**Kick-off: talking plush owl**

A toy brand that sells through two supermarket chains wants a soft owl for children from three years up. The child talks with it through an online service, over home 2.4 GHz Wi-Fi. The chains reopen the price every autumn and charge returns back to the brand, so a faulty owl must be repairable, not scrapped.

**What it must do**
- Show its mood with its eyes: at least ten expressions, including shut.
- Give the child three separate commands, found by feel: start a talk, change the mode, wake up.
- Run 8 hours on a charge, about a third of that in talk. Our transport approval covers one 3.7 V lithium-ion cell.
- Charge by USB Type-C. Leave 13 x 7.5 mm for the plug's body.

**Limits**
- The shelf carton is 360 mm wide, 170 mm deep and 185 mm high inside.
- At most 400 g, since small children carry it by one wing.
- Toy safety: 90 N pull on any hard part of the face, 70 N on any seam. It must not tip over on a 10 degree slope.
- A child leans on it: 100 N on an eye or on the top of the head, with no damage.
- No child may get at the electronics or the cell. Our repair desk must reach them without cutting the fur.
- Indoor use, wiped clean; it need not survive a wash.

**Business**
- 30,000 a year.
- Factory cost aim: 20 US dollars, packed.
- We are a soft-toy maker with a small moulding shop. Our moulds open and shut in one direction, with no side actions. Skilled sewing hours are our bottleneck.

Please come back with a layout, the load cases and a list of what still has to be tested.

The designer's answer:

**What the brief comes down to**

Four loads size the hard parts and the seams: 90 N pulling on the beak or an eye, 100 N pushing on an eye, 100 N on the crown and 70 N on a seam. Eight hours sets the current. The cost aim and the one-way moulds decide most shapes.

**1. Eyes that change without moving**

Motorised lids need a drive, linkages and slots in the face, and fur fibres would get into them. One wide screen behind both eyes has no moving parts, but two 34 mm openings 58 mm apart need a flat panel 92 mm wide. On a face curved to 152 mm radius, its middle would lie 46²/(2 x 152) = 7 mm farther behind the front than its ends. I use two stock round 1.28 inch LCDs, each turned 11° outward to lie square to the curve. They give any number of expressions.

**2. A face that holds at 90 N**

- The face plate is ABS, 1.8 mm thick. Each smoked polycarbonate lens enters from behind. Its flange is 43 mm across and the window about 34 mm, so a pull cannot bring it out.
- A push loads the flange's weld. The seat is about 1.1 mm wide, or 130 mm². If only half of it welds, 100/65 = 1.5 MPa.
- The windows flare 12° backward about axes tilted 11°. That leaves 1° of draft, so the plate needs no side action.
- The beak is ABS, held by one 2.3 x 8 mm screw from behind. With 4.6 mm of full thread, the shear is 90/(π x 2.3 x 4.6) = 2.7 MPa. Two ribs 5.5 mm deep carry the pull across the plate.
- Eye colours are 0.2 mm polycarbonate films, cut and stuck on. Three masked sprayings would cost more handling.

**3. Fur to plastic**

Glue would make the face impossible to repair. Instead, the fur's hem turns in behind the plate's skirt, and an ABS clamp ring with a closed back and six screws grips it. A 2 mm cord sewn inside makes the edge 2.8 mm thick, and the gap between skirt and ring is 0.6 mm, so the hem cannot slip through.

**4. One core, behind a zip**

Electronics behind the face would put their weight at the front and the charging socket in the fur. I put the cell, main board, speaker and microphone in an ABS box, 80 x 60 x 45 mm, in a cloth pocket at the back.

- The zip opens 268 mm round and the box is 243 mm round, so it comes out without cutting.
- A 25 mm webbing strap, tacked at both ends, holds it in. The repair desk unpicks the tacks. The strap's edge stays 1.7 mm below the USB plug's body.
- Socket, key, lamp, microphone and leads all cross the wall at the joint of the two halves. Each half then forms half of each of these holes, without side actions.
- The cell lies low and toward the back, against the weight of the face.

**5. Eight hours from one cell**

The cell is an 18650 of 1,200 mAh, so the average may be 1,200/8 = 150 mA. I estimate 230 mA in talk and 100 mA waiting with dimmed screens. A third in talk gives 143 mA, or 8.4 hours. With the screens always bright it falls short.

**6. A body that stays in shape**

Loose fibre in the trunk takes hand work, and the hard core could drift in it. A press on the crown would also just sink in. I use two hollow halves of moulded open-cell foam with 5 mm walls. They back the face, hold the pocket and carry the crown switch. Two ribs stand the crown on the pocket and the pocket on the seat. Loose fibre fills only the ruff, wings, ears and feet; fused wadding pads the two flaps.

**7. Three commands, one capsule**

A bare switch in stuffing is hard to hit. Each wing and the crown get the same 23 mm capsule with a 15.5 mm button.

- The button travels 1.7 mm and the switch 1.1 mm. A silicone buffer of about 8 N/mm takes the other 0.6 mm, so the switch closes despite tolerances and sees about 5 N.
- Then the button lands on six posts. They share about 15 mm² with its flange, so 100 N gives 7 MPa.

**8. Wings on a cloth hinge**

A pin hinge adds hard parts inside a limb that children pull. Each wing's root is left unstuffed and double-stitched to the flank, and the cloth bends. The wings rest 31° and 39° below level. More than 100 mm of stitching carries 70 N at under 0.7 N/mm. The ears are worse: 51 mm of base gives 1.4 N/mm along one line.

**9. Leads**

A ten-core harness runs to the eye board, and a pair to each switch. They leave the core through moulded strain reliefs gripped by its two halves. A tie on the clamp ring keeps any pull off the eye board's plug. Slack loops lie in the cushion's hollow, so the core can be drawn out while plugged in. The radio module's antenna stands out over the main board's front edge, 20 mm in front of the cell, so no copper lies under it.

**Making, at 30,000 a year**

- Plush: cut flat, then sewn. Six gores and two flaps make the trunk. One ear panel and one foot panel serve every position.
- ABS parts, lenses and light pipe: injection moulded, with draft on the deep walls and screw bosses along the mould's opening.
- Eye colours: cut from polycarbonate film.
- Cushion halves: moulded foam, parted at the side seam.
- Microphone boot: moulded silicone, soft enough to strip its lip from the mould.
- Gaskets, pads, tapes and strap: die-cut.
- Bought: screens, radio module, cell, speaker, microphone, switches, connectors, zip, fibre and screws.

**Assembly**

1. Embroider the upper wing panels. Build the capsules, and sew and fill wings, ears and feet.
2. Stick the films on the plate, screw on the beak and weld in the lenses from behind. Stick the screens in their carrier and screw it on, then the eye board.
3. Sew the trunk with zip, lining and pocket, turn it, and stitch on the limbs.
4. Seat the face in the hem, fill the ruff, screw on the clamp ring, plug in the harness and tie it.
5. Glue the cushion round the crown capsule and the wings' leads, fold it in through a gap in the side seam, and close the gap.
6. Fill the core, plug in the leads, test, screw it shut, slide it in and tack the strap.

To service the core: open the zip, unpick the strap, draw out the core and undo four screws.

**Check against the brief**

- USB Type-C and its plug room, one 3.7 V cell: met by layout. The recess in the core's wall is the 13 x 7.5 mm asked for, and the core holds a single cell.
- Three commands: a switch for each is there; whether a child finds and works them through fur and filling is to be tested.
- Ten expressions and Wi-Fi: the screens are there, and a 2.4 GHz radio module sits on the main board; software and range are to be tested.
- Carton, 360 x 170 x 185 mm inside: met. At rest about 325 mm wide, 153 deep and 167 high; under 350 mm wide with both wings held level.
- 400 g: to be weighed. I aim at 300 g, but the parts add up to about 340 g.
- 8 hours: to be tested. It depends on dimming the screens while waiting, and 8.4 hours is only 5% over, with estimated currents and a new cell. An 18650 of higher capacity is needed to cover ageing.
- 90 N on beak and lenses: low stresses on paper; to be tested, as are the stuck films and the plate's hold in the hem.
- 100 N on an eye: to be tested. The weld is the weak spot, because only foam and the screen lie behind it. If it gives, its seat must be widened.
- 100 N on the crown: the capsule's posts hold on paper, at 7 MPa against about 40 MPa for ABS. The foam under it will sink: 100/(2 x 5 x 56) = 0.18 MPa on the two ribs is many times what soft foam carries. The ribs need firmer foam, and the core's lid has to be worked out for the load that reaches it; then the whole path is to be tested.
- 70 N on seams: to be tested, ears first.
- 10° slope: to be tested. The seat ends 19 mm behind the side seam. With the centre of mass 80 mm up, 80 x tan 10° = 14 mm, so it may lie at most 5 mm behind that seam. Its real place has yet to be worked out.
- Access: partly met. Cell, main board, speaker and microphone come out through the zip. Screens and eye board need the hand-sewn gap in the side seam unpicked and the cushion taken out, and the switches are sewn or glued in. Repair of a switch is missed: each lead runs unbroken from core to capsule, so the desk can't swap a wing, or the cushion with its crown capsule, whole. That takes a plug within reach of the unpicked side seam, which the model doesn't have. Its place, its hold in the soft foam and the lead's slack have to be worked out before release. The strap's tacks against a child's pull are to be tested.
- 20 dollars: not costed; parts and labour have to be priced before release. Stock screens, no motor, moulds without side actions, one capsule used three times and a cushion in place of hand stuffing serve it.
- Sewing hours: not counted. The sewing trial must time them against your capacity for 30,000 a year.
- Wiping clean: to be tested on fur and films.

The flat patterns still need a sewing trial, and charging means opening the zip. Both stay open: the patterns must be corrected after the trial, and you have yet to say whether opening the zip for every charge will do.

design.py (build123d, millimetres) builds the pieces and their assembly, and ends with product, the parts list, where each made piece names the folder of its shop programs. Part 1 of 3:

FILE: design.py
"""GuGu plush owl: a talking soft toy with two screen eyes, three squeeze switches and a rechargeable core. It has no motor."""

from bisect import bisect
from functools import cache
from itertools import accumulate
from math import comb, cos, exp, hypot, pi, radians, sin, sqrt, tan

from build123d import *


# ---- Plush body. Each panel is cut flat to its pattern, and drawn as it lies when sewn and filled: one smooth skin at the tips of its pile
CLOTH, FILL_INSET = 0.8, 1.1  # knit-backed plush, 400 g a square metre
ALLOWANCE, TRIMMED, FACE_LAP = 6, 3, 4  # turned inward at each seam; trimmed back over the cushion and in the limbs; lapped under the face panels
BODY_HALF, BODY_WAIST, BODY_TOP, BODY_BOTTOM = 110, 69, 167, -2
BODY_FRONT, BODY_BACK = 78, 74
FULL_ABOVE, FULL_BELOW, FULL_ALONG = 2.2, 2.5, 2.1  # 2 is an ellipse, more is fuller
FACE_SEAM_Y, SIDE_SEAM_Y, FLAP_SEAM_Y = -50, 0, 58  # seams under the pile
RUFF_PROUD, RUFF_ROLL, RUFF_RUN_OUT, BELLY_CREASE = 6, 9, 8, 1.0
HEM_PLAY, HEM_WIDTH, HEM_CORD_D, ROOT_PLAY = 0.2, 4, 2, 0.1
ZIP_CHAIN, ZIP_TAPE, ZIP_TAPE_T, ZIP_TEETH, ZIP_TOOTH = 5, 5, 0.5, 56, (2.1, 2.4, 3.4)
ZIP_R, ZIP_SLIDER, ZIP_PULL = 167, (8, 2.2, 3.6), 12
ZIP_REACH, ZIP_RUN = 24.5, 23  # degrees to each side: it opens 268 round, and the core is 243 round
FLAP_FOLD_Z, FLAP_LIFT, FLAP_ROLL = 132, 50, 0.9
LINING_T, POCKET_PLAY, FOLD_R, LAP_GAP = 0.5, 0.6, 0.5, 0.1
LEAD_SLOT, MIC_HOLE_D, VOICE_D, NET = (14, 6), 3, 32, (44, 0.5)  # openings of the pocket, and the net over the speaker's
LABEL, STRAP, STRAP_Z = (30, 14, 0.5), (104, 25, 1.0), 58

# ---- Cushion: two hollow halves of soft open-cell foam
FOAM_WALL, FOAM_RIB_X, GROOVE_PLAY = 5, 19.5, 0.2
HARNESS_WINDOW, WING_LEAD_D, CROWN_LEAD_SLOT = (108, 22), 10, (26, 6)  # wide, high; across; reach, wide
VOICE_HOLE_D, VOICE_HOLES = 10, [(x, z) for x in (-8, 8) for z in (105, 120)]
CROWN_FLAT_Z = 162  # the crown button stands 3.7 above it, so a flat hand meets the button first

EAR_AT, EAR_LEAN, EAR_TIP = (72.5, -12, 145.6), 36, 11
EAR_SEAT_R, EAR_TUCK = 90, 2  # the curve of the head under the ear, and how high its edge rolls in to the seam
# from the square tip outward: across the ear, height above the head, half thickness
EAR_ROWS = [(0, 16, 7.5), (5, 15.4, 7.5), (10, 13.2, 7.3), (15, 9.8, 6.7), (20, 6.5, 5.5), (23.5, 4.4, 4), (25.5, 3, 2.2)]

FOOT_AT, FOOT_SPLAY, FOOT_TILT = (42, -36.5, 7), 22, 10
TOES, TOE_FAN, CLEFT_R = [(0, -4.5, 7, 20), (11, -2, 6.5, 17)], 18, 0.6  # the middle toe and an outer one: its ball's x, y and radius, and its length back to the heel
BELLY_LIFT, BELLY_LIFT_Y, BELLY_LIFT_SPREAD = 7, -35, (27, 22)  # the belly rides up over each foot

WING_ROOT, WING_PITCH, WING_FOLD = (101, 0, 70), 10, (110, 0, 67)  # it folds on the flank, where its lead passes
STUFFED_FROM = 9  # the root is left unstuffed, so that it folds
RIGHT_DROOP, LEFT_DROOP = 39, 31  # the owl's right wing is at -x
DROOP_RANGE = (-30, 60)  # from lifted above level to lying against the flank
# along the wing, half width, depth below the seam, height above it
WING_ROWS = [(-17, 11, 9, 11), (-10, 18, 14, 20), (0, 21, 16, 25), (14, 24, 18, 27), (30, 30, 23, 25), (45, 29, 22, 21),
             (58, 24, 17, 16), (67, 17, 11, 11), (72, 8, 5, 5), (73, 2.5, 2, 2)]
# rows of stitched feathers: the cusps as (degrees round from the front seam, along the wing), and how far the scallops hang
FEATHERS = [([(14, 9), (100, 5)], 9), ([(18, 16), (54, 28), (104, 29)], 6), ([(16, 22), (46, 38), (100, 45)], 9)]
# Darts of the wing panels, as (degrees from the tip, the point's distance from the capsule). They close under the pile and are left off
TIP_DARTS, ROOT_DARTS = [(-35, 26), (35, 26)], [(-162, 22), (162, 22)]
QUILT, SEAM_CREASE, THREAD_D, TOE_THREAD_D = 2.5, 1.8, 1.5, 0.5

# ---- Mouldings and screws
WALL, THIN, DRAFT, RIB_DRAFT, ROOT_R = 1.8, 1.5, 1.0, 0.6, 0.5
SCREW_D, PILOT_D, CLEAR_D, BOSS_D = 2.3, 1.8, 2.6, 5
SHORT_SCREW, LONG_SCREW = 6, 8  # each engages 4.8 or more, and stops 0.5 or more above its pilot's floor
WELL_BORE, WELL_D, BOSS_SEAT, FIT = 4.9, 7.1, 0.3, 0.15  # FIT: play on each side between two mouldings

# ---- Face, in its own frame: x across, y up, z forward from the clamped hem
FACE_Y, EYE_Z = -52, 85
LOBE_X, LOBE_R, WAIST_R, FACE_EDGE_R = 30.5, 32, 20, 2
EYE_X, EYE_SEAT, SPLAY = 29, 17.5, 11  # the front is one curve, square to both eyes
FILM = 0.2
RING, WHITE_TRIM, BLACK_TRIM, RING_BORE_R = (24.5, 1.5), (24, 4.3), (25, 5.8), 17.8  # radius, shift away from the beak
LENS_R, LENS_RIM, LENS_TOP, LENS_WALL = 17, 0.3, 4.6, 1.6
LENS_SEAT, SEAT_R, HOLE_FLARE, LENS_ROOT_R = -3.4, 19.4, 12, 0.8
FLANGE_R, FLANGE_T, GATE_FLAT = 21.5, 1.2, 0.7
BEAK_Y, BEAK_HEIGHT, BEAK_HOLLOW = -3, 7, 0.72
BEAK_HALF = [(0, 6), (3.6, 5.1), (5.2, 1.8), (4.3, -2.6), (2.3, -6.6), (0.8, -8.7), (0, -9.2)]
SPIGOT_D, SPIGOT_L, BEAK_KEY_W, BEAK_KEY_Y, SPIGOT_WALL = 4.2, 1.6, 2, -6.5, 1.2
BRIDGE_RIB_X, BRIDGE_RIB = 5.3, (0.95, 5.5)  # thickness at its tip, depth
SCREEN_R, SCREEN_T, LEDGE_W, LEDGE_Y = 17.8, 1.6, 20, -20.3  # 1.28 inch round LCD, 35.6 x 38.1
GASKET = (39.4, 33.4, 1.5, 1.0)  # outside, inside, thickness, squeezed
PAD = (34.2, 28.2, 2.0, 1.4)  # it has more than twice the gasket's bearing face, so its foam is half as firm
CARRIER_Z, DRUM_X, DRUM_R, CARRIER_R, CARRIER_BRIDGE, CARRIER_EAR_R = 3, 27.8, SCREEN_R + FIT, 21.5, 20, 3.6
DRUM_LEAD_IN, DRUM_ROOT_R = 0.8, 0.75
CARRIER_SCREWS = [(sx * 41, sy * 22.3) for sx in (-1, 1) for sy in (-1, 1)]
CLAMP_SCREWS = [(sx * 49.4, sy * 14.8, 1) for sx in (-1, 1) for sy in (-1, 1)] + [(0, sy * 14, 7) for sy in (-1, 1)]  # z: the boss's end
CLAMP_BACK, CLAMP_RIM, CLAMP_TOOTH, CLAMP_WINDOW = -6, -0.6, 0.2, (18, 7)
TIE_X, TIE, TIE_HEAD = -38, (2.5, 1.0), (4.4, 3.5, 3.5)  # cable tie on the clamp's back: width, thickness
EYE_BOARD, EYE_BOARD_Z = (76, 19.6, 1.0), 1.5
EYE_BOARD_SCREWS, EYE_BOARD_RESTS = [(-29, 5), (29, 5)], [(-5, -6), (5, -6)]
TAIL_SOCKETS = [(-28.4, -4.8), (28.4, -4.8)]

# ---- Core, in its own frame: z = 0 on the parting
CORE_Z, CORE_W, CORE_D, CORE_LOW, CORE_HIGH = 76, 80, 60, 28, 17
CORE_WALL, CORE_CORNER, CORE_EDGE = 2, 7, 4
LIP_T, LIP_H, LIP_FROM = 0.95, 1.5, 28
CORE_SCREWS, CORE_SCREW_Z = [(-32.5, -22.5), (-32.5, 22.5), (32.5, -5), (32.5, 22.5)], 4  # one stands back, 15 from the antenna
CELL_D, CELL_L, CELL_Y, CELL_Z = 18.6, 68, 9, -15.7  # 18650 with its protection board, in shrink sleeve
CRADLE_D, CRADLE_X, RIB_T, POST_D = 19, 26, 1.1, 3  # the outer cradles, and the posts above them, bear on the can, 5 short of the protection board
CELL_PAD, END_PAD = (10, 10, 3.0, 2.0), (14, 14, 5.0)  # x, y, thickness, squeezed; the end walls squeeze theirs to 3.7
MAIN_BOARD, MAIN_BOARD_Z = (57, -20.5, 27.7, 1.2), -2.8  # width, front edge, back edge, thickness
MAIN_BOARD_SCREWS, MAIN_BOARD_PINS, BOARD_PIN_D = [(21, 23.5), (-8, -4)], [(-25, 24.3), (3.5, -17.5)], 1.8
KEY_NOTCH, POST_NOTCH = (-21.5, -5, 25.8), 8.6  # x from, x to, y; width
RADIO, ANTENNA_X = (15.4, 20.5, 2.4, 5), 16.5  # width, length, height, antenna. The antenna overhangs the board's front edge: 23 from the cell, and 14 or more from speaker, screws and leads
USB_X, USB_MOUTH_Y, USB_SHELL, USB_MOUTH, USB_PLUG_ROOM = 6, 28.9, (8.94, 6.8, 3.2), (8.34, 2.56), (13, 7.5)  # USB Type-C
KEY_X, KEY_D, KEY_FLANGE_D, KEY_FLANGE_T, KEY_SWITCH_Y = -16, 7, 9, 1.1, 23.7
KEY_GAP, KEY_STROKE = 0.4, 0.2  # the gap outlasts 0.3 of tolerance, so the key never holds its switch down
SIDE_SWITCH, SIDE_PLUNGER_TIP = (4.5, 2.6, 3.2), 2.05
LAMP_X, PIPE_D, PIPE_HEAD_D = -8, 3, 4.4
MIC_X, MIC_D, MIC_T, MIC_SEAT, BOOT_GRIP = -24, 6, 2.7, 1.4, 0.4
BOOT_NECK_D, BOOT_D, BOOT_LIP_D, BOOT_LIP_T, BOOT_L, SOUND_D = 5.4, 8.4, 7.2, 0.8, 4.5, 2
RELIEF_XS, RELIEF_FLANGE, RELIEF_NOSE = {"switches": -15.9, "eyes": -8.1}, (7.4, 2), (4.8, 4)  # across, long
SPEAKER_AT, SPEAKER_D, SPEAKER_RIM, SPEAKER_H, BASKET_D, MAGNET_D, SPEAKER_TAGS = (0, 6), 36, 2.5, 7.5, 30, 17, 12
SPEAKER_GASKET, SPEAKER_SCREW_R, SPEAKER_TURN = (36, 30, 3.0, 2.0), 23, 45
GRILLE_D, GRILLE_PITCH = 2, 4.4
# JST GH (1.25 pitch) and PH (2.0 pitch): pitch, width beyond the pins, back, front, height, how far the plug stands out
GH, PH = (1.25, 4.5, 1.6, 2.45, 4.25, 3.1), (2.0, 5.9, 3.2, 4.4, 5.5, 2.0)
FRONT_ROW_Y, PLUG_GRIP = -12.5, 0.015
# on the main board, where a finger reaches each latch with the lid off: x, y, turn (0: the mouth looks toward -y)
SOCKETS = {"switches": (-22, FRONT_ROW_Y, 0), "eyes": (-7.5, FRONT_ROW_Y, 0), "microphone": (-21, 0.5, -90), "speaker": (13.5, 5.5, 90), "cell": (13.5, 15.5, 90)}
TWO_WAY = ("microphone", "speaker")

# ---- Squeeze capsule
CUP_R, CUP_BORE_R, BEZEL_R, BUTTON_R, BUTTON_FLANGE_T, BUTTON_H, LEAD_NOTCH = 11.5, 9.5, 10.4, 7.8, 1.2, 4.5, 3.4
TACT_W, TACT_H, TACT_PLUNGER_D, TACT_TOP, TACT_LEG = 6, 3.5, 3.5, 5, (-5, 0.8, 1.5)
# The switch makes at the end of its travel, and the buffer (8 N a mm) takes the rest of the button's stroke: 0.3 to 0.9 with the tolerances.
# So the switch gets 2.5 to 7 N, and the cup's posts whatever more a child gives.
TACT_TRAVEL, TACT_PRELOAD, SQUEEZE, BUFFER_D = 1.3, 0.2, 1.7, 4
SWITCH_TAPE, CAPSULE_IN_WING = (26, 50, 0.5), 36
CROWN_AT, NOTCH_LEAN = (0, 0, 154.9), 4

WIRE_D, CELL_WIRE_D, HARNESS_D, TAIL_T = 0.8, 1.1, 3.2, 0.3
WING_LOOP = [((22, -15, 108), (0, 0, 1)), ((37, -14, 128), (1, 0, 0)), ((52, -11, 114), (0, 0.1, -1)), ((52, -9, 66), (0, 0, -1)), ((64, -7, 54), (1, 0.1, 0)), ((88, -1, 73), (1, 0.1, 0))]
CROWN_LOOP = [((-12, -27, 90), (0.3, -0.3, 1)), ((35, -28, 116), (0, 0, 1)), ((-14, -24, 134), (-1, 0.4, 0.3)), ((-24, -4, 146), (0, 0.4, 1)), ((-22.5, 0, 154), (0.4, 0, 1))]
HARNESS_LOOP = [((-6, -23, 62), (0.1, 0, -1)), ((-28, -23, 36), (-1, 0, 0)), ((-60, -27, 52), (-0.4, -0.2, 1)), ((-55, -34, 78), (0.5, -0.5, 0.7))]
HARNESS_ARCH = ((-11, -34.5, 85), (1, 0, 0))
# in the core: 85 of speaker lead, so that the lid lies beside the base while it is plugged in
SPEAKER_LOOP = [((24, -1, 4), (0, -1, 0.3)), ((14, -7, 5.2), (-1, 0, 0)), ((-4, -7, 5.2), (-1, 0, 0)), ((-17, 6, 5.2), (0, 1, 0)), ((-8, 18, 4), (1, 0.2, -0.1))]
MIC_LOOP = [((-32, -5, 0.5), (0, -1, 0)), ((-28.5, -17.5, 1.5), (0.7, -1, 0))]

# ---- Worked out from the sizes above
FAR = 400
UP, DOWN = (Align.CENTER, Align.CENTER, Align.MIN), (Align.CENTER, Align.CENTER, Align.MAX)
CLEFT = ((TOES[1][0] + TOES[0][2] - TOES[1][2]) / 2, (TOES[0][1] + TOES[1][1]) / 2)
FACE_R = EYE_X / sin(radians(SPLAY))
FACE_TOP = EYE_SEAT + FACE_R * (1 - cos(radians(SPLAY)))
LENS_BACK = LENS_SEAT - FLANGE_T
SCREEN_FRONT = LENS_BACK - GASKET[3]
DRUM_FLOOR = SCREEN_FRONT - SCREEN_T - PAD[3]
INNER_Y, CEILING, FLOOR = CORE_D / 2 - CORE_WALL, CORE_HIGH - CORE_WALL, CORE_WALL - CORE_LOW
BOARD_TOP = MAIN_BOARD_Z + MAIN_BOARD[3]
SPEAKER_Z = CEILING - SPEAKER_GASKET[3]
SPEAKER_SCREWS = [(SPEAKER_AT[0] + s * SPEAKER_SCREW_R * cos(radians(SPEAKER_TURN)), SPEAKER_AT[1] + s * SPEAKER_SCREW_R * sin(radians(SPEAKER_TURN))) for s in (-1, 1)]
CELL_BAY = CORE_W - 2 * CORE_WALL + 2 * CELL_Z * tan(radians(DRAFT))
CELL_TOP, CELL_POSTS = CELL_Z + CELL_D / 2, [(s * CRADLE_X, CELL_Y) for s in (-1, 1)]
BUTTON_Z, TACT_STROKE = THIN + TACT_TOP - TACT_PRELOAD, TACT_TRAVEL - TACT_PRELOAD
CUP_H = BUTTON_Z + BUTTON_FLANGE_T + THIN
KEY_TRAVEL = KEY_GAP + KEY_STROKE
LINING_Y = FLAP_SEAM_Y - CLOTH  # its outer face, and the core's
CORE_Y, CORE_MIDDLE_Z = LINING_Y - CORE_D / 2, CORE_Z + (CORE_HIGH - CORE_LOW) / 2
POCKET_W, POCKET_H, POCKET_D = CORE_W + 2 * POCKET_PLAY, CORE_LOW + CORE_HIGH + 2 * POCKET_PLAY, CORE_D + BOOT_LIP_T  # inside; D from the floor's outer face to the lining
POCKET_FLOOR_Y = LINING_Y - LINING_T - POCKET_D
POCKET_WALLS, POCKET_LAP = (POCKET_W - 2 * FOLD_R, POCKET_H - 2 * (LINING_T + LAP_GAP + FOLD_R)), POCKET_D - 6
VOICE_AT = (SPEAKER_AT[0], CORE_Y + SPEAKER_AT[1] - POCKET_FLOOR_Y)  # across the pocket, and from its floor
CUSHION_FRONT, CUSHION_BACK = FACE_Y - CLAMP_BACK, LINING_Y - 2 * LINING_T
RELIEF_TIP = -CORE_WALL - BOOT_LIP_T - RELIEF_NOSE[1]

FACE = Pos(0, FACE_Y, EYE_Z) * Rot(90, 0, 0)
EYES = [Pos(s * EYE_X, 0, EYE_SEAT) * Rot(0, s * SPLAY, 0) for s in (-1, 1)]
RINGS = [EYES[0] * Rot(0, 0, 180), EYES[1]]
BEAK = Pos(0, BEAK_Y, FACE_TOP)
ON_EYE_BOARD = FACE * Pos(0, 0, EYE_BOARD_Z - EYE_BOARD[2]) * Rot(0, 180, 0)
EYE_PLUG = ON_EYE_BOARD * Pos(0, -GH[4] / 2, GH[2]) * Rot(-90, 0, 0)
CORE = Pos(0, CORE_Y, CORE_Z)
ALONG_Y = Rot(-90, 0, 0)
POCKET = Pos(0, POCKET_FLOOR_Y, CORE_MIDDLE_Z) * ALONG_Y
ON_POCKET = Pos(SPEAKER_AT[0], CORE_Y + SPEAKER_AT[1], CORE_MIDDLE_Z + POCKET_H / 2 + LINING_T)
RELIEFS = {name: CORE * Pos(x, -INNER_Y, 0) * ALONG_Y for name, x in RELIEF_XS.items()}
ZIP = Pos(0, BODY_BACK - ZIP_R, BODY_WAIST)
KEY_SWITCH = CORE * Pos(KEY_X, KEY_SWITCH_Y, BOARD_TOP) * Rot(0, 0, 180)
ON_MAIN_BOARD = {name: CORE * Pos(x, y, BOARD_TOP) * Rot(0, 0, turn) for name, (x, y, turn) in SOCKETS.items()}
EARS = [Pos(s * EAR_AT[0], *EAR_AT[1:]) * Rot(EAR_TIP, s * EAR_LEAN, 0) for s in (-1, 1)]
FEET = [Pos(s * FOOT_AT[0], *FOOT_AT[1:]) * Rot(0, 0, s * FOOT_SPLAY) * Rot(-FOOT_TILT, 0, 0) for s in (-1, 1)]
RIGHT_WING = Pos(-WING_ROOT[0], *WING_ROOT[1:]) * Rot(0, 0, 180) * Rot(0, RIGHT_DROOP, 0) * Rot(-WING_PITCH, 0, 0)
LEFT_WING = Pos(*WING_ROOT) * Rot(0, LEFT_DROOP, 0) * Rot(WING_PITCH, 0, 0)
TAPES = [wing * Pos(CAPSULE_IN_WING, 0, -SWITCH_TAPE[2] / 2) for wing in (RIGHT_WING, LEFT_WING)]
CAPSULES = [*(tape * Pos(0, 0, SWITCH_TAPE[2]) for tape in TAPES), Pos(CROWN_AT)]


# ======== Helpers
def slab(x=(-FAR, FAR), y=(-FAR, FAR), z=(-FAR, FAR)):
    return Solid.make_box(x[1] - x[0], y[1] - y[0], z[1] - z[0], Plane((x[0], y[0], z[0])))


def post(d, tip, root, at=(0, 0), draft=RIB_DRAFT):
    """A round post or core pin along z: d across at its tip, growing toward its root by the draft."""
    return Solid.make_cone(d / 2, d / 2 + abs(root - tip) * tan(radians(draft)), abs(root - tip), Plane((*at, tip), z_dir=(0, 0, root - tip)))


def rib(x, y, tip, root=FLOOR - 0.5):
    """A rib or a blade of the mould along z, growing toward its root by the draft; it stands on the core's floor unless told."""
    with BuildPart() as blade:
        with BuildSketch(Plane.XY.offset(tip)):
            with Locations((sum(x) / 2, sum(y) / 2)):
                Rectangle(x[1] - x[0], y[1] - y[0])
        extrude(amount=root - tip, taper=-RIB_DRAFT)
    return blade.part


def pilot(mouth, floor, at=(0, 0)):
    """The core pin of a screw's pilot hole: it has its size halfway down."""
    return post(PILOT_D - abs(mouth - floor) * tan(radians(RIB_DRAFT)), floor, mouth, at)


def rod(d, z0, z1, at=(0, 0)):
    return Solid.make_cylinder(d / 2, z1 - z0, Plane((*at, z0)))


def flat(x, y, thickness):
    """A rectangle with eased corners, cut from sheet."""
    with BuildPart() as part:
        with BuildSketch():
            RectangleRounded(x, y, 1)
        extrude(amount=thickness)
    return part.part


def eased(core, end, radius=ROOT_R):
    """A core of the mould with its tip rounded, at its upper (1) or lower (-1) end: it leaves a fillet in the moulding."""
    tip = core.faces().filter_by(lambda f: f.normal_at().Z * end > 0.9)
    return core.fillet(radius, [e for e in tip.edges() if sum(e in f.edges() for f in tip) == 1])


def point(place, *xyz):
    return (place * Pos(*xyz)).position


def way(place, *xyz):
    return point(place, *xyz) - place.position


def oval(angle, half, high, full):
    """The point of a superellipse in that direction."""
    r = (abs(cos(angle) / half) ** full + abs(sin(angle) / high) ** full) ** (-1 / full)
    return r * cos(angle), r * sin(angle)


def between(rows, u):
    """The row at the fraction u of a smooth curve through all rows."""
    k = min(int(u * (len(rows) - 1)), len(rows) - 2)
    t = u * (len(rows) - 1) - k
    b, c = rows[k], rows[k + 1]
    a = rows[k - 1] if k else [2 * p - q for p, q in zip(b, c)]
    d = rows[k + 2] if k + 2 < len(rows) else [2 * q - p for p, q in zip(b, c)]
    return [q + t * (r - p + t * (2 * p - 5 * q + 4 * r - s + t * (3 * (q - r) + s - p))) / 2 for p, q, r, s in zip(a, b, c, d)]


def evenly(line, count):
    """Points at even steps along a polyline: a loft through uneven sections bulges."""
    run = [0, *accumulate((b - a).length for a, b in zip(line, line[1:]))]
    spots = [(bisect(run, s := run[-1] * k / count) - 1, s) for k in range(count)]
    return [*(line[i] + (line[i + 1] - line[i]) * ((s - run[i]) / (run[i + 1] - run[i])) for i, s in spots), line[-1]]


def stuffed(rings, inset, axis):
    """A loft through closed rings of points, or the room that lies inset inside it. The end rings are flat, square to axis."""
    wires, last = [], len(rings) - 1
    for j, ring in enumerate(rings):
        points = []
        for k, p in enumerate(ring):
            along = rings[min(j + 1, last)][k] - rings[max(j - 1, 0)][k]
            points.append(p + along.cross(ring[(k + 1) % len(ring)] - ring[k - 1]).normalized() * inset)
        if j in (0, last):
            level = sum(p.dot(axis) for p in points) / len(points)
            points = [p + axis * (level - p.dot(axis)) for p in points]
        wires.append(Wire([Edge.make_spline(points, periodic=True, parameters=list(range(len(points) + 1)))]))
    return Solid.make_loft(wires)


# ======== The face's outline and front
def lobe_edge(grow):
    """The right half of the two-lobed outline, from the brow to the dip under the beak."""
    hub, waist = Vector(LOBE_X, 0), Vector(0, sqrt((LOBE_R + WAIST_R) ** 2 - LOBE_X**2))
    brow, meet = Vector(0, waist.Y - WAIST_R + grow), hub + (waist - hub).normalized() * (LOBE_R + grow)
    flip = lambda p: Vector(p.X, -p.Y)
    return Wire([Edge.make_tangent_arc(brow, (1, 0), meet), Edge.make_three_point_arc(meet, (LOBE_X + LOBE_R + grow, 0), flip(meet)),
                 Edge.make_tangent_arc(flip(brow), (1, 0), flip(meet))])


def lobed(grow, z0, z1, taper=0):
    """A prism of the face's outline, grown by that much at z0."""
    halves = lobe_edge(grow), lobe_edge(grow - abs(z1 - z0) * tan(radians(taper)))
    ends = [Pos(0, 0, z) * Wire([*half.edges(), *half.mirror(Plane.YZ).edges()]) for z, half in zip((z0, z1), halves)]
    return Solid.make_loft(ends, ruled=True) if taper else Solid.extrude(Face(ends[0]), (0, 0, z1 - z0))


def cheek_z(x):
    """Height of the face plate's front, which wraps round the head in one curve."""
    return FACE_TOP - FACE_R + sqrt(FACE_R**2 - x**2)


def cheeks(depth):
    """All that lies deeper than that behind the plate's front."""
    return Solid.make_cylinder(FACE_R - depth, 4 * LOBE_R, Plane((0, -2 * LOBE_R, FACE_TOP - FACE_R), x_dir=(0, 0, -1), z_dir=(0, 1, 0)))


# ======== Stuffed shapes. Inset 0 is the outside; inset CLOTH is the back of the cloth
def body_point(around, ahead):
    """On the fur: around from the crown toward +x, ahead from the side seam toward the face."""
    up = cos(around) > 0
    z, x = oval(around, BODY_TOP - BODY_WAIST if up else BODY_WAIST - BODY_BOTTOM, BODY_HALF, FULL_ABOVE if up else FULL_BELOW)
    size, y = oval(ahead, 1, 1, FULL_ALONG)
    x, y = x * size, -y * (BODY_FRONT if ahead > 0 else BODY_BACK)
    over_foot = sum(exp(-((x - s * FOOT_AT[0]) / BELLY_LIFT_SPREAD[0]) ** 2 - ((y - BELLY_LIFT_Y) / BELLY_LIFT_SPREAD[1]) ** 2) for s in (-1, 1))
    return Vector(x, y, BODY_WAIST + z * size + BELLY_LIFT * over_foot * (not up))


@cache
def plush_body(inset, count=48):
    """The trunk, with a flat seat."""
    rings = [[body_point(-pi / 4 - 2 * pi * k / count, radians(ahead)) for k in range(count)] for ahead in range(-88, 49, 8)]
    with BuildPart() as trunk:
        add(stuffed(rings, inset, Vector(0, 1, 0)))
        add(slab(z=(-FAR, inset)), mode=Mode.SUBTRACT)
    return trunk.part


@cache
def ruff_line(around, side, u):
    """From the trunk over the crest of the ruff, rolled in at the fraction u of the face's edge, and down past the hem."""
    edge = lobe_edge(HEM_PLAY)
    rim, tangent = edge.position_at(u), edge.tangent_at(u)
    rim, out = Vector(side * rim.X, FACE_Y - cheek_z(rim.X) + 1, EYE_Z + rim.Y), Vector(-side * tangent.Y, 0, tangent.X)
    seam = next(p for a in range(240, 600) if (p := body_point(around, radians(a / 10))).Y <= FACE_SEAM_Y - 1)
    trunk = [p for a in range(24, 60) if (p := body_point(around, radians(a))).Y > seam.Y + 0.5]
    span, forward = hypot(seam.X - rim.X, seam.Z - rim.Z), Vector(0, -RUFF_PROUD, 0)
    lead, crest = seam + (seam - trunk[-1]).normalized() * span * 0.3, rim + out * min(RUFF_ROLL, span / 3) + forward
    guide = [seam, lead, (crest + Vector(lead.X, (lead.Y + crest.Y) / 2, lead.Z)) / 2, crest, rim + forward, rim]
    roll = [sum((g * (comb(5, i) * t**i * (1 - t) ** (5 - i)) for i, g in enumerate(guide)), Vector(0, BELLY_CREASE * sin(pi * t) ** 2 * (u == 1), 0))
            for t in (j / 60 for j in range(61))]
    return [*trunk[-12:], *roll, Vector(rim.X, FACE_Y + RUFF_RUN_OUT, rim.Z)]


@cache
def plush_ruff(inset, count=64):
    """The front of the body, with the hollow in which the face lies."""
    lines = [evenly(ruff_line(2 * pi * k / count, 1 if k <= count / 2 else -1, min(k, count - k) * 2 / count), 26) for k in range(count)]
    rings = [[ring[(-count // 8 - k) % count] for k in range(count)] for ring in zip(*lines)]
    with BuildPart() as ruff:
        # the floor makes the hem; on the pad its corner is eased, as the cloth cannot follow a sharp one
        add(FACE * lobed(HEM_PLAY + inset + 2, -RUFF_RUN_OUT - 1, 0.2 * inset))
        if inset:
            add(FACE * lobed(HEM_PLAY + 0.2 * inset, -inset, 0.3 * inset, -45), mode=Mode.SUBTRACT)
        add(stuffed(rings, inset, Vector(0, 1, 0)))
    return ruff.part


def mirrored(rows):
    """Rows from the middle outward, with their mirror image before them."""
    return [*((-x, *rest) for x, *rest in rows[:0:-1]), *rows]


@cache
def plush_ear(inset, count=36):
    """A thin, square-tipped tuft that stands on the curve of the head, about its seam plane."""
    rings = []
    for x, high, thick in evenly([Vector(*between(mirrored(EAR_ROWS), j / 240)) for j in range(241)], 28):
        x, tuck = x * (1 - inset / EAR_ROWS[-1][0]), min(EAR_TUCK, high / 2)
        section = [oval(radians(a), thick - inset, *((high - tuck - inset, 2) if 0 < a < 180 else (tuck - inset, 3))) for a in (b % 360 for b in range(180, 541, 2))]
        rings.append([Vector(x, p.X, p.Y + tuck - x**2 / (2 * EAR_SEAT_R)) for p in evenly([Vector(p) for p in section], count)[:-1]])
    return stuffed(rings, 0, Vector(1, 0, 0))


@cache
def plush_foot(inset):
    """Three plump toes that fan out from one heel toward -y, about the foot's seam plane."""
    with BuildPart() as foot:
        for x, y, radius, length in mirrored(TOES):
            toe = Plane((x, y, 0), x_dir=(0, 1, 0), z_dir=(1, 0, 0)).rotated((0, 0, TOE_FAN * x / TOES[1][0]))
            with BuildSketch(toe):
                with BuildLine():
                    CenterArc((0, 0), radius - inset, 90, 90)
                    EllipticalCenterArc((0, 0), length - inset, radius - inset, 0, arc_size=90)
                    Line((inset - radius, 0), (length - inset, 0))
                make_face()
            revolve(axis=Axis(toe.origin, toe.x_dir))
        fillet([e for e in foot.edges() if all(abs(abs((e @ u).X) - CLEFT[0]) < CLEFT[0] / 2 for u in (0, 0.5, 1)) and e.geom_type != GeomType.ELLIPSE], CLEFT_R + inset)
    return foot.part


def feather_line(feathers, angle):
    """How far along the wing that row of stitches lies, and how strongly it draws the pile down."""
    cusps, hang = feathers
    for (a0, s0), (a1, s1) in zip(cusps, cusps[1:]):
        if a0 <= angle <= a1:
            t = (angle - a0) / (a1 - a0)
            return s0 + (s1 - s0) * t + hang * (4 * t * (1 - t)) ** 0.7, 1
    end = min(cusps, key=lambda cusp: abs(cusp[0] - angle))
    return end[1], exp(-((angle - end[0]) / 12) ** 2)


@cache
def wing_rows(count=600):
    return [between(WING_ROWS, j / count) for j in range(count + 1)]


def wing_point(along, angle, lift=0):
    """On the left wing, at an angle from the front seam over the top; the seam and the feather stitches sink into the pile."""
    along, half, below, above = min(wing_rows(), key=lambda row: abs(row[0] - along))
    y, z = oval(radians(angle), half, above if angle < 180 else below, 2.1)
    sunk = SEAM_CREASE * exp(-(sin(radians(angle)) / 0.16) ** 2) * min(1, half / 25) ** 2
    for feathers in FEATHERS if angle < 180 else ():
        at, pull = (sum(values) / 5 for values in zip(*(feather_line(feathers, angle + d) for d in (-10, -5, 0, 5, 10))))
        sunk += QUILT * pull * min(1, angle / 35) ** 2 * exp(-((along - at) / (4 if along < at else 6)) ** 2)
    size = 1 + (lift - sunk) / hypot(y, z)
    return Vector(along, -y * size, z * size)


@cache
def wing_loft(inset, count=48):
    stations = evenly([Vector(row[0], row[3]) for row in wing_rows()], 36)
    return stuffed([[wing_point(p.X, (270 - 360 * (k + 0.5) / count) % 360) for k in range(count)] for p in stations], inset, Vector(1, 0, 0))


def wing_flank(inset, droop):
    """The trunk, as a left wing at that droop meets it."""
    return (Pos(*WING_ROOT) * Rot(0, droop, 0) * Rot(WING_PITCH, 0, 0)).inverse() * plush_body(-ROOT_PLAY - inset)


@cache
def plush_wing(inset, droop):
    """A left wing at that droop. Its root is turned in and sewn shut, and lies against the flank."""
    with BuildPart() as wing:
        add(wing_loft(inset))
        add(wing_flank(inset, droop), mode=Mode.SUBTRACT)
        if not inset:
            fillet(wing.faces().sort_by(Axis.X)[0].edges(), CLOTH)
    return wing.part


def seam(room, plane, width, count=32):
    """The allowances of two panels that meet on that plane: they lie turned inward, face to face, and are stitched through. Their edge is round."""
    outline = (plane.to_local_coords(room) & slab(z=(0, FAR))).faces().filter_by(Plane.XY).sort_by(Axis.Z)[0]
    box = outline.bounding_box()
    edge = [outline.outer_wire() @ (k / count) - box.center() for k in range(count)]
    radius = CLOTH / sin(radians(70))
    with BuildPart() as within:
        for turn in (radians(a) for a in range(-70, 71, 35)):
            fx, fy = (1 - 2 * (width - radius * (1 - cos(turn))) / size for size in (box.size.X, box.size.Y))
            with BuildSketch(Plane.XY.offset(radius * sin(turn))):
                with BuildLine():
                    Spline([(box.center().X + fx * p.X, box.center().Y + fy * p.Y) for p in edge], periodic=True)
                make_face()
        loft()
    return plane * (slab(z=(-CLOTH, CLOTH)) - within.part)


@cache
def trunk_room():
    """What the cloth and its allowances leave free. Those of the side seam and the centre seam are snipped away over the crown switch."""
    room, snipped = plush_body(CLOTH), CAPSULES[2] * rod(2 * CUP_R + 2, 0, FAR)
    with BuildPart() as free:
        add(room)
        add(seam(room, Plane.XZ.offset(-FLAP_SEAM_Y), ALLOWANCE), mode=Mode.SUBTRACT)
        add(seam(room, Plane.XZ.offset(-SIDE_SEAM_Y), TRIMMED, 64) - snipped, mode=Mode.SUBTRACT)
        add((seam(room, Plane.YZ, TRIMMED, 64) & slab(y=(CUSHION_FRONT, FLAP_SEAM_Y))) - snipped, mode=Mode.SUBTRACT)
    return free.part


@cache
def limb_room(shape, inset, *pose):
    """Inside an ear, a foot or a wing: behind the cloth or, a little further in, the room for the filling."""
    return shape(inset, *pose) - seam(shape(CLOTH, *pose), Plane.XZ if shape is plush_ear else Plane.XY, TRIMMED)


def panel(outside, room, within):
    """The cloth of a stuffed shape between its seams."""
    with BuildPart() as cloth:
        add(outside)
        add(within, mode=Mode.INTERSECT)
        add(room, mode=Mode.SUBTRACT)
    return cloth.part


# ======== Plush pieces. Six gores and two flaps make the trunk; a centre seam runs over the brow, the back and the belly
@cache
def make_left_face_panel():
    with BuildPart() as part:
        add(plush_ruff(0))
        add(slab(y=(-FAR, FACE_SEAM_Y)), mode=Mode.INTERSECT)
        add(plush_ruff(CLOTH), mode=Mode.SUBTRACT)
        # the hem's inner edge turns back inside the clamp's rim
        add(FACE * lobed(HEM_PLAY - HEM_WIDTH + CLOTH, -CLOTH / 2, FACE_Y - FACE_SEAM_Y))
        add(FACE * lobed(HEM_PLAY - HEM_WIDTH, -10, 1), mode=Mode.SUBTRACT)
        # the centre seam's allowances lie open in the ruff's fibre and are left off
        add(slab(x=(0, FAR)), mode=Mode.INTERSECT)
    return part.part


def make_right_face_panel():
    return mirror(make_left_face_panel(), Plane.YZ)


def make_hem_cord():
    """Sewn all round the hem, inside the plate's skirt. With the cloth it is 2.8 thick and cannot pass the 0.6 between skirt and clamp."""
    half = lobe_edge(HEM_PLAY - HEM_WIDTH + HEM_CORD_D / 2 - 0.1)
    with BuildPart() as part:
        with BuildSketch(Plane.YZ):
            with Locations(((half @ 0).Y, 0)):
                Circle(HEM_CORD_D / 2)
        sweep(path=half)
        mirror(about=Plane.YZ)
    return part.part


def under_lap(room, inset):
    """The trunk's inside, stepped in at the face seam: there the front panels' allowance runs on under the face panels."""
    step = FACE_SEAM_Y + CLOTH
    return (room & slab(y=(step, FAR))) + (plush_body(inset + CLOTH + LAP_GAP) & slab(y=(-FAR, step)))


@cache
def make_left_front_panel():
    with BuildPart() as part:
        add(plush_body(0) & slab((0, FAR), (FACE_SEAM_Y, SIDE_SEAM_Y)))
        add(plush_body(CLOTH + LAP_GAP) & slab((0, FAR), (FACE_SEAM_Y - FACE_LAP, FACE_SEAM_Y)))
        add(under_lap(trunk_room(), CLOTH), mode=Mode.SUBTRACT)
    return part.part


def make_right_front_panel():
    return mirror(make_left_front_panel(), Plane.YZ)


@cache
def make_left_back_panel():
    return panel(plush_body(0), trunk_room(), slab((0, FAR), (SIDE_SEAM_Y, FLAP_SEAM_Y)))


def make_right_back_panel():
    return mirror(make_left_back_panel(), Plane.YZ)


def beside_zip(side, y, gap):
    """All that lies behind y, and that far above (1) or below (-1) the zip."""
    return slab(y=(y, FAR), z=sorted((BODY_WAIST + side * gap, side * FAR)))


@cache
def back_cap(inset):
    """The back, behind the flaps' seam."""
    with BuildPart() as cap:
        add(plush_body(inset) & slab(y=(FLAP_SEAM_Y + inset, FAR)))
        fillet(cap.faces().sort_by(Axis.Y)[0].edges(), FLAP_ROLL - inset)
    return cap.part


def flap_pad():
    """The cap's inside, on a neck that turns the allowance in."""
    with BuildPart() as pad:
        add(trunk_room() & slab(y=(FLAP_SEAM_Y, FLAP_SEAM_Y + CLOTH)))
        extrude(pad.faces().sort_by(Axis.Y)[0], ALLOWANCE)
        add(back_cap(CLOTH))
    return pad.part


def flap(side):
    with BuildPart() as part:
        add(back_cap(0))
        add(beside_zip(side, FLAP_SEAM_Y - 1, ZIP_CHAIN / 2), mode=Mode.INTERSECT)
        add(flap_pad(), mode=Mode.SUBTRACT)
    return part.part


def make_upper_flap():
    return flap(1)


def make_lower_flap():
    return flap(-1)


def make_ear_panel():
    return panel(plush_ear(0), limb_room(plush_ear, CLOTH), slab(y=(-FAR, 0)))


def make_foot_panel():
    return panel(plush_foot(0), limb_room(plush_foot, CLOTH), slab(z=(0, FAR)))


def wing_panel(droop, side):
    """The top (1) or the underside (-1) of a left wing. The underside's fold into the root seam is blunt."""
    fold = (wing_flank(0, droop) & slab(z=(-FAR, -1.5 * CLOTH))).faces().sort_by(Axis.Z)[-1]
    half = slab(z=(0, FAR)) if side > 0 else slab(z=(-FAR, 0)) - Solid.extrude(fold, (0, 0, 2 * CLOTH))
    return panel(plush_wing(0, droop), limb_room(plush_wing, CLOTH, droop), half)


def make_left_wing_top():
    return wing_panel(LEFT_DROOP, 1)


def make_left_wing_underside():
    return wing_panel(LEFT_DROOP, -1)


def make_right_wing_top():
    return mirror(wing_panel(RIGHT_DROOP, 1), Plane.XZ)


def make_right_wing_underside():
    return mirror(wing_panel(RIGHT_DROOP, -1), Plane.XZ)


def make_lining():
    """Cut flat, and caught all round in the flaps' seam: it shuts the cushion off from the zip."""
    edge = (plush_body(CLOTH) & slab(y=(LINING_Y, FAR))).faces().sort_by(Axis.Y)[0]
    with BuildPart() as part:
        extrude((Pos(0, LINING_Y, CORE_MIDDLE_Z) * ALONG_Y).inverse() * edge, LINING_T, dir=(0, 0, 1))
        with BuildSketch():
            RectangleRounded(POCKET_W, POCKET_H, 1)
        extrude(amount=LINING_T, mode=Mode.SUBTRACT)
    return part.part


def folded(corners, width, across):
    """A band of lining cloth of that width, folded along those corners of its middle line."""
    with BuildPart() as band:
        with BuildLine() as middle:
            FilletPolyline(*corners, radius=FOLD_R + LINING_T / 2)
        with BuildSketch(Plane(middle.line @ 0, x_dir=across, z_dir=middle.line % 0)):
            Rectangle(width, LINING_T)
        sweep()
    return band.part


def make_pocket():
    """One flat cross, folded up from its floor at z = 0 and sewn at four lapped corners."""
    x, y, floor, lip = (POCKET_W + LINING_T) / 2, (POCKET_H + LINING_T) / 2, LINING_T / 2, POCKET_D - LINING_T / 2
    with BuildPart() as part:
        section = lambda half: [(-half - ALLOWANCE, lip), (-half, lip), (-half, floor), (half, floor), (half, lip), (half + ALLOWANCE, lip)]
        add(folded([(0, u, z) for u, z in section(y)], POCKET_WALLS[0], (1, 0, 0)))
        add(folded([(u, 0, z) for u, z in section(x)], POCKET_WALLS[1], (0, 1, 0)))
        lap = y - LINING_T - LAP_GAP
        for s in (-x, x):
            tip = s - ALLOWANCE * s / x
            add(folded([(u, v, POCKET_D / 2) for u, v in ((tip, -lap), (s, -lap), (s, lap), (tip, lap))], POCKET_LAP, (0, 0, 1)))
        # a buttonhole that the strain reliefs fill, and openings for the microphone and the speaker
        with BuildSketch():
            with Locations((sum(RELIEF_XS.values()) / 2, CORE_MIDDLE_Z - CORE_Z)):
                SlotOverall(*LEAD_SLOT)
            with Locations((MIC_X, CORE_MIDDLE_Z - CORE_Z)):
                Circle(MIC_HOLE_D / 2)
        extrude(amount=LINING_T, mode=Mode.SUBTRACT)
        with BuildSketch(Plane.XZ):
            with Locations(VOICE_AT):
                Circle(VOICE_D / 2)
        extrude(amount=POCKET_H, mode=Mode.SUBTRACT)
    return part.part


def make_speaker_net():
    """Open polyester net: it lets the voice out into the cushion, and keeps stray fibres off the grille."""
    with BuildPart() as part:
        Cylinder(NET[0] / 2, NET[1], align=UP)
    return part.part


def make_care_label():
    return flat(*LABEL)


def make_core_strap():
    """Webbing that does not stretch, tacked down at both ends once the core is in. A child cannot draw the core out."""
    return flat(*STRAP)


def make_zip_tape(side):
    """The upper (1) or lower (-1) stringer, about the axis of the back's curve. The slider parks beyond the upper one's teeth."""
    pitch = 2 * ZIP_REACH / ZIP_TEETH
    with BuildPart() as part:
        with BuildSketch(Plane.YZ.rotated((0, 0, -ZIP_REACH))):
            with Locations((ZIP_R - CLOTH - ZIP_TAPE_T, side * (ZIP_SLIDER[2] + ZIP_TAPE + 0.2) / 2)):
                Rectangle(ZIP_TAPE_T, ZIP_TAPE)
        revolve(axis=Axis.Z, revolution_arc=2 * ZIP_REACH)
        for k in range(ZIP_TEETH - 5, 0, -2) if side > 0 else range(0, ZIP_TEETH, 2):
            with Locations(Rot(0, 0, (k + 0.5) * pitch - ZIP_REACH) * Pos(0, ZIP_R - CLOTH / 2, side * 0.5)):
                Box(*ZIP_TOOTH)
    return part.part


def make_zip_slider():
    with BuildPart() as part:
        with Locations((0, ZIP_R - CLOTH / 2 + ZIP_TOOTH[1] / 2)):
            Box(*ZIP_SLIDER, align=(Align.CENTER, Align.MIN, Align.CENTER))
            fillet(part.edges().group_by(Axis.Y)[-1], 0.6)
            with Locations((-ZIP_PULL / 2, ZIP_SLIDER[1] - 0.6)):
                Box(ZIP_PULL, 1, ZIP_SLIDER[2] - 1)
            # the wedge that parts the coils, and the plate behind them
            with Locations((0, -ZIP_TOOTH[1] / 2)):
                Box(1, ZIP_TOOTH[1] + 1, 0.8)
            with Locations((0, -ZIP_TOOTH[1] - 0.5)):
                Box(ZIP_SLIDER[0] - 2, 0.8, ZIP_SLIDER[2])
    return part.part


# ======== Cushion. It backs the face
def seam_grooves():
    """The allowances of the side seam and the centre seam lie in these."""
    half = CLOTH + GROOVE_PLAY
    cross = slab(y=(SIDE_SEAM_Y - half, SIDE_SEAM_Y + half)) + slab((-half, half), (CUSHION_FRONT - GROOVE_PLAY, FLAP_SEAM_Y))
    return cross - plush_body(half + TRIMMED) - CAPSULES[2] * rod(2 * (CUP_R + 1 - GROOVE_PLAY), 0, FAR)

def cushion_ribs():
    """Two ribs stand the core's pocket on the seat, and the crown on the pocket. The voice rises between them."""
    return [slab((x - FOAM_WALL / 2, x + FOAM_WALL / 2), (SIDE_SEAM_Y, FAR)) for x in (-FOAM_RIB_X, FOAM_RIB_X)]


@cache
def cushion_room(wall=FOAM_WALL):
    """The hollow, less a bead behind the centre seam's groove and a pad under the crown switch."""
    with BuildPart() as room:
        add(plush_body(FILL_INSET + wall))
        add(slab(y=(CUSHION_FRONT + wall, CUSHION_BACK - wall), z=(-FAR, CROWN_FLAT_Z - wall)), mode=Mode.INTERSECT)
        add(slab((-wall, wall)) - plush_body(FILL_INSET + TRIMMED + wall), mode=Mode.SUBTRACT)
        add(slab((-FOAM_RIB_X, FOAM_RIB_X), z=(CROWN_AT[2] - wall, FAR)), mode=Mode.SUBTRACT)
    return room.part


def cushion_openings():
    """The way of the pocket, the switch's socket, and the ways of leads and voice. Each runs along y, or is halved by the joint."""
    x, y = POCKET_W / 2 + LINING_T, POCKET_H / 2 + LINING_T
    reach, wide = CROWN_LEAD_SLOT
    with BuildPart() as cutters:
        add([POCKET * slab((-x, x), (-y - NET[1], y), (0, FAR)), CAPSULES[2] * rod(2 * CUP_R, 0, 2 * CUP_H)])
        add(CAPSULES[2] * slab((-reach, 0), (-wide / 2, wide / 2), (0, 2 * CUP_H)))
        add(CAPSULES[2] * slab((-reach, -CUP_R - FOAM_WALL), (-wide / 2, wide / 2), (-2 * FOAM_WALL, 0)))
        add([Pos(s * WING_FOLD[0], *WING_FOLD[1:]) * Rot(0, 90, 0) * rod(WING_LEAD_D, -3 * FOAM_WALL, 3 * FOAM_WALL) for s in (-1, 1)])
        with BuildSketch(Plane.XZ.offset(1 - CUSHION_FRONT)):
            with Locations((0, EYE_Z)):
                SlotOverall(*HARNESS_WINDOW)
        extrude(amount=-FOAM_WALL - 2)
        with BuildSketch(Plane.XZ.offset(-CUSHION_BACK - 1)):
            with Locations(*VOICE_HOLES):
                Circle(VOICE_HOLE_D / 2)
        extrude(amount=FOAM_WALL + 2)
    return cutters.part


def cushion(y, ribs=()):
    with BuildPart() as part:
        add(plush_body(FILL_INSET))
        add(slab(y=y, z=(-FAR, CROWN_FLAT_Z)), mode=Mode.INTERSECT)
        add(seam_grooves(), mode=Mode.SUBTRACT)
        add(cushion_room().cut(*ribs) if ribs else cushion_room(), mode=Mode.SUBTRACT)
        add(cushion_openings(), mode=Mode.SUBTRACT)
    return part.part


def make_front_cushion():
    """Its front wall backs the fur clamp and the ruff's fibre."""
    return cushion((CUSHION_FRONT, SIDE_SEAM_Y))


def make_back_cushion():
    """Its back wall backs the lining, and holds the mouth of the pocket."""
    return cushion((SIDE_SEAM_Y, CUSHION_BACK), cushion_ribs())


# ======== Filling. Ruff, wings, ears and feet are stuffed with loose polyester fibre, 25 g a litre, drawn as one shape each
def make_wadding(side):
    """Fusible wadding that does not shed, ironed into the upper (1) or lower (-1) flap: it pads the core's back."""
    with BuildPart() as part:
        add(back_cap(CLOTH))
        add(beside_zip(side, FLAP_SEAM_Y, ZIP_CHAIN / 2 + ZIP_TAPE), mode=Mode.INTERSECT)
    return part.part


def make_face_filling():
    with BuildPart() as part:
        add(plush_ruff(FILL_INSET) & slab(y=(-FAR, FACE_SEAM_Y - FACE_LAP)))
        behind_ruff = under_lap(plush_body(FILL_INSET), FILL_INSET) & slab(y=(FACE_SEAM_Y - FACE_LAP, CUSHION_FRONT))
        add(behind_ruff - FACE * lobed(HEM_PLAY + 2 * FILL_INSET, 2 * CLAMP_BACK, FACE_LAP))
    return part.part


def make_wing_filling(side):
    """Round the capsule, its tape and its lead; side 1 is the left."""
    length, _, thick = SWITCH_TAPE
    with BuildPart() as part:
        add(limb_room(plush_wing, FILL_INSET, LEFT_DROOP if side > 0 else RIGHT_DROOP))
        add(slab(x=(-FAR, STUFFED_FROM)), mode=Mode.SUBTRACT)
        add(slab((CAPSULE_IN_WING - length / 2, CAPSULE_IN_WING + length / 2), z=(-thick / 2, thick / 2)), mode=Mode.SUBTRACT)
        add(rod(2 * CUP_R, 0, thick / 2 + BUTTON_Z + BUTTON_H + 0.2, (CAPSULE_IN_WING, 0)), mode=Mode.SUBTRACT)
        add(slab((0, CAPSULE_IN_WING), (-1.6, 1.6), (-1.6, 4.5)), mode=Mode.SUBTRACT)
        if side < 0:
            mirror(about=Plane.XZ, mode=Mode.REPLACE)
    return part.part


def make_ear_filling():
    return limb_room(plush_ear, CLOTH + 0.1)


def make_foot_filling():
    return limb_room(plush_foot, CLOTH + 0.1)


# ======== Face
def flared(r, depth):
    """A cone along an eye's axis, of that radius at the plate's front: it opens backward enough to leave the mould."""
    slope = tan(radians(HOLE_FLARE))
    return Solid.make_cone(r - depth * slope, r - slope, 1 - depth, Plane((0, 0, depth)))


def beak_spigot(grow, z0, z1):
    """The beak's boss and the blade that keeps it upright, growing from z0 by the draft."""
    with BuildPart() as spigot:
        with BuildSketch(Plane.XY.offset(z0)):
            Circle(SPIGOT_D / 2 + grow)
            SlotCenterPoint((0, BEAK_KEY_Y / 2), (0, BEAK_KEY_Y), BEAK_KEY_W + 2 * grow)
        extrude(amount=z1 - z0, taper=-RIB_DRAFT)
    return spigot.part


def make_face_plate():
    top, inside = FACE_TOP + 2, cheeks(WALL / 2)
    with BuildPart() as part:
        add(lobed(0, 0, top, DRAFT))
        add(cheeks(0), mode=Mode.INTERSECT)
        fillet(part.faces().sort_by(Axis.Z)[-1].edges(), FACE_EDGE_R)
        add(eased(lobed(-WALL, 0, top, DRAFT) & cheeks(WALL), 1), mode=Mode.SUBTRACT)
        # the beak's socket, and two ribs that carry a pull on it to the skirt
        add(BEAK * beak_spigot(FIT + SPIGOT_WALL, -SPIGOT_L - THIN, -WALL / 2))
        add([BEAK * beak_spigot(FIT, -SPIGOT_L, 1), BEAK * rod(CLEAR_D, -SPIGOT_L - THIN, 0)], mode=Mode.SUBTRACT)
        for x in (-BRIDGE_RIB_X, BRIDGE_RIB_X):
            blade = rib((x - BRIDGE_RIB[0] / 2, x + BRIDGE_RIB[0] / 2), (-LOBE_R, LOBE_R), cheek_z(x) - WALL - BRIDGE_RIB[1], cheek_z(x) - WALL / 2)
            add(blade & lobed(-WALL / 2, 0, top))
        # bosses for the carrier and the clamp
        for x, y, z in [(x, y, CARRIER_Z + THIN - BOSS_SEAT) for x, y in CARRIER_SCREWS] + CLAMP_SCREWS:
            add(post(BOSS_D, z, top, (x, y)) & inside)
            add(pilot(z, cheek_z(x) - WALL - 0.4, (x, y)), mode=Mode.SUBTRACT)
        # each lens goes into its window from behind, and its flange is welded to a flat seat: a push on it ends in the plate
        for eye in EYES:
            add((post(2 * SEAT_R, 0, top, (point(eye, 0, 0, LENS_SEAT).X, 0)) & inside) - behind(eye, LENS_SEAT))
            add(eye * flared(LENS_R + FIT, LENS_SEAT - 1), mode=Mode.SUBTRACT)
            mouth = LENS_R + FIT - LENS_SEAT * tan(radians(HOLE_FLARE)) + LENS_ROOT_R * 2 / 3  # chamfered for the lens's fillet
            add(eye * Pos(0, 0, LENS_SEAT - 0.2) * Solid.make_cone(mouth + 0.2, mouth - 1, 1.2), mode=Mode.SUBTRACT)
    return part.part


def eye_film(outline, *beside):
    """A band of colour round an eye: the disc of that radius and shift, less those beside it, lying on the face's curve."""
    with BuildPart() as part:
        with BuildSketch():
            for k, (radius, shift) in enumerate((outline, *beside)):
                with Locations((shift, 0)):
                    Circle(radius, mode=Mode.SUBTRACT if k else Mode.ADD)
        extrude(amount=EYE_SEAT, both=True)
        add(EYES[1].inverse() * (cheeks(-FILM) - cheeks(0)), mode=Mode.INTERSECT)
    return part.part


def make_eye_ring():
    """Ring and crescents lie edge to edge on the one curve."""
    return eye_film(RING, (RING_BORE_R, 0))


def make_white_trim():
    return eye_film(WHITE_TRIM, RING)


def make_black_trim():
    return eye_film(BLACK_TRIM, WHITE_TRIM, RING)


def make_lens():
    """A smoked dome: it looks black until the screen lights. Its cone centres it in the window.
    The ridge that melts away in the ultrasonic weld is left off"""
    flare = tan(radians(HOLE_FLARE))
    rim, bore = LENS_R - LENS_RIM * flare, LENS_R - LENS_WALL
    with BuildPart() as part:
        with BuildSketch(Plane.XZ) as section:
            with BuildLine():
                Polyline((bore, LENS_RIM - 1), (bore + (LENS_RIM - 1 - LENS_BACK) * flare, LENS_BACK), (FLANGE_R, LENS_BACK), (FLANGE_R, LENS_SEAT),
                         (LENS_R - LENS_SEAT * flare, LENS_SEAT), (rim, LENS_RIM))
                TangentArc((0, LENS_TOP), (rim, LENS_RIM), tangent=(1, 0))
                TangentArc((0, LENS_TOP - LENS_WALL), (bore, LENS_RIM - 1), tangent=(1, 0))
                Line((0, LENS_TOP), (0, LENS_TOP - LENS_WALL))
            make_face()
            fillet(section.vertices().sort_by_distance((LENS_R, LENS_SEAT + 0.5))[0], LENS_ROOT_R)
        revolve(axis=Axis.Z)
        add(slab(x=(FLANGE_R - GATE_FLAT, FAR)), mode=Mode.SUBTRACT)  # for the gate
    return part.part


def teardrop(size):
    """The beak's dome, at that share of its size."""
    outline = [*BEAK_HALF, *((-x, y) for x, y in BEAK_HALF[-2:0:-1])]
    with BuildPart() as dome:
        for rise in (radians(a) for a in range(3, 88, 12)):
            with BuildSketch(Plane.XY.offset(size * BEAK_HEIGHT * (sin(rise) - sin(radians(3))))):
                with BuildLine():
                    Spline([(x * size * cos(rise), y * size * cos(rise)) for x, y in outline], periodic=True)
                make_face()
        loft()
    return dome.part


def make_beak():
    with BuildPart() as part:
        add(teardrop(1))
        # hollow, with a keyed spigot that the screw draws into the plate
        add(teardrop(BEAK_HOLLOW), mode=Mode.SUBTRACT)
        add(beak_spigot(0, -SPIGOT_L, BEAK_HEIGHT) & (teardrop(0.9) + slab(z=(-SPIGOT_L, 0))))
        add(pilot(-SPIGOT_L, LONG_SCREW - THIN - SPIGOT_L + 0.5), mode=Mode.SUBTRACT)
    return part.part


def make_screen():
    with BuildPart() as part:
        with BuildSketch():
            Circle(SCREEN_R)
            Rectangle(LEDGE_W, -LEDGE_Y, align=(Align.CENTER, Align.MAX))
        extrude(amount=-SCREEN_T)
    return part.part


def foam_ring(outside, inside, thickness, _squeezed):
    with BuildPart() as part:
        with BuildSketch():
            Circle(outside / 2)
            Circle(inside / 2, mode=Mode.SUBTRACT)
        extrude(amount=thickness)
    return part.part


def make_screen_gasket():
    return foam_ring(*GASKET)


def make_screen_pad():
    return foam_ring(*PAD)


def behind(eye, depth):
    """All that lies behind that level of an eye."""
    return eye * slab((-40, 40), (-40, 40), (-40, depth))


def make_screen_carrier():
    """Each screen is stuck on its pad in a keyed drum, in plain sight, before the carrier goes on the plate."""
    front, top = CARRIER_Z + THIN, EYE_SEAT + 5
    with BuildPart() as part:
        with BuildSketch(Plane.XY.offset(CARRIER_Z)):
            Rectangle(2 * DRUM_X, CARRIER_BRIDGE)
            with Locations((-DRUM_X, 0), (DRUM_X, 0)):
                Circle(CARRIER_R)
            for x, y in CARRIER_SCREWS:
                SlotCenterPoint(((x + DRUM_X * x / abs(x)) / 2, y / 2), (x, y), 2 * CARRIER_EAR_R)
            with Locations(*CARRIER_SCREWS):
                Circle(CLEAR_D / 2, mode=Mode.SUBTRACT)
        extrude(amount=THIN, taper=DRAFT)
        for eye, x, screw in zip(EYES, (-DRUM_X, DRUM_X), EYE_BOARD_SCREWS):
            add(post(2 * (DRUM_R + THIN), top, front, (x, 0)) & behind(eye, SCREEN_FRONT - 0.5))
            fillet([e for e in part.edges(Select.LAST).filter_by(GeomType.CIRCLE) if e.radius < CARRIER_R - 1 and (e.arc_center - (x, 0, front)).length < 0.01], DRUM_ROOT_R)
            keyed = post(2 * DRUM_R, 0, top, (x, 0)) - behind(eye, DRUM_FLOOR)
            add(eased(keyed, -1, DRUM_ROOT_R), mode=Mode.SUBTRACT)
            add(rib((x - LEDGE_W / 2 - FIT, x + LEDGE_W / 2 + FIT), (-LOBE_R, 0), 0, top) - behind(eye, DRUM_FLOOR), mode=Mode.SUBTRACT)
            lead_in = Solid.make_cone(DRUM_R, DRUM_R + DRUM_LEAD_IN + 0.2, DRUM_LEAD_IN + 0.2)
            add(eye * Pos(0, 0, SCREEN_FRONT - 0.5 - DRUM_LEAD_IN) * lead_in, mode=Mode.SUBTRACT)
            add(eased(post(2 * DRUM_R - 0.2, top, 0, (x, 0)) & behind(eye, DRUM_FLOOR - THIN), 1, DRUM_ROOT_R), mode=Mode.SUBTRACT)
            add(post(BOSS_D, EYE_BOARD_Z, top, screw) & behind(eye, DRUM_FLOOR - THIN / 2))
            add(pilot(EYE_BOARD_Z, EYE_BOARD_Z + SHORT_SCREW - EYE_BOARD[2] + 0.8, screw), mode=Mode.SUBTRACT)
        add([post(2, EYE_BOARD_Z, CARRIER_Z, rest) for rest in EYE_BOARD_RESTS])
        add([rod(BOSS_D + 2 * FIT, front - BOSS_SEAT, front + 1, at) for at in CARRIER_SCREWS], mode=Mode.SUBTRACT)  # they locate it on the bosses
    return part.part


def make_fur_clamp():  # it also covers the eye board
    with BuildPart() as part:
        add(lobed(0, CLAMP_RIM, CLAMP_BACK, DRAFT))
        add(eased(lobed(-WALL, CLAMP_RIM, CLAMP_BACK + THIN, DRAFT), -1), mode=Mode.SUBTRACT)
        for side in (0, 180):
            with Locations(Rot(0, 0, side) * Pos(LOBE_X, 0, CLAMP_RIM)):
                with PolarLocations(LOBE_R - WALL / 2, 9, -112, 224, endpoint=True):
                    Cone(0.7, 0.4, CLAMP_TOOTH, align=UP)
        for x, y, z in CLAMP_SCREWS:
            add(post(WELL_D, z, CLAMP_BACK + THIN / 2, (x, y)))
            add([post(WELL_BORE, z - THIN, CLAMP_BACK, (x, y)), rod(CLEAR_D, CLAMP_BACK, z, (x, y))], mode=Mode.SUBTRACT)
        with BuildSketch(Plane.XY.offset(CLAMP_BACK)):
            RectangleRounded(*CLAMP_WINDOW, 1)
            with Locations(*((TIE_X, s * (HARNESS_D + TIE[1] + 0.5) / 2) for s in (-1, 1))):
                Rectangle(TIE[0] + 0.5, TIE[1] + 0.5)  # for the harness's tie
        extrude(amount=THIN, mode=Mode.SUBTRACT)
    return part.part
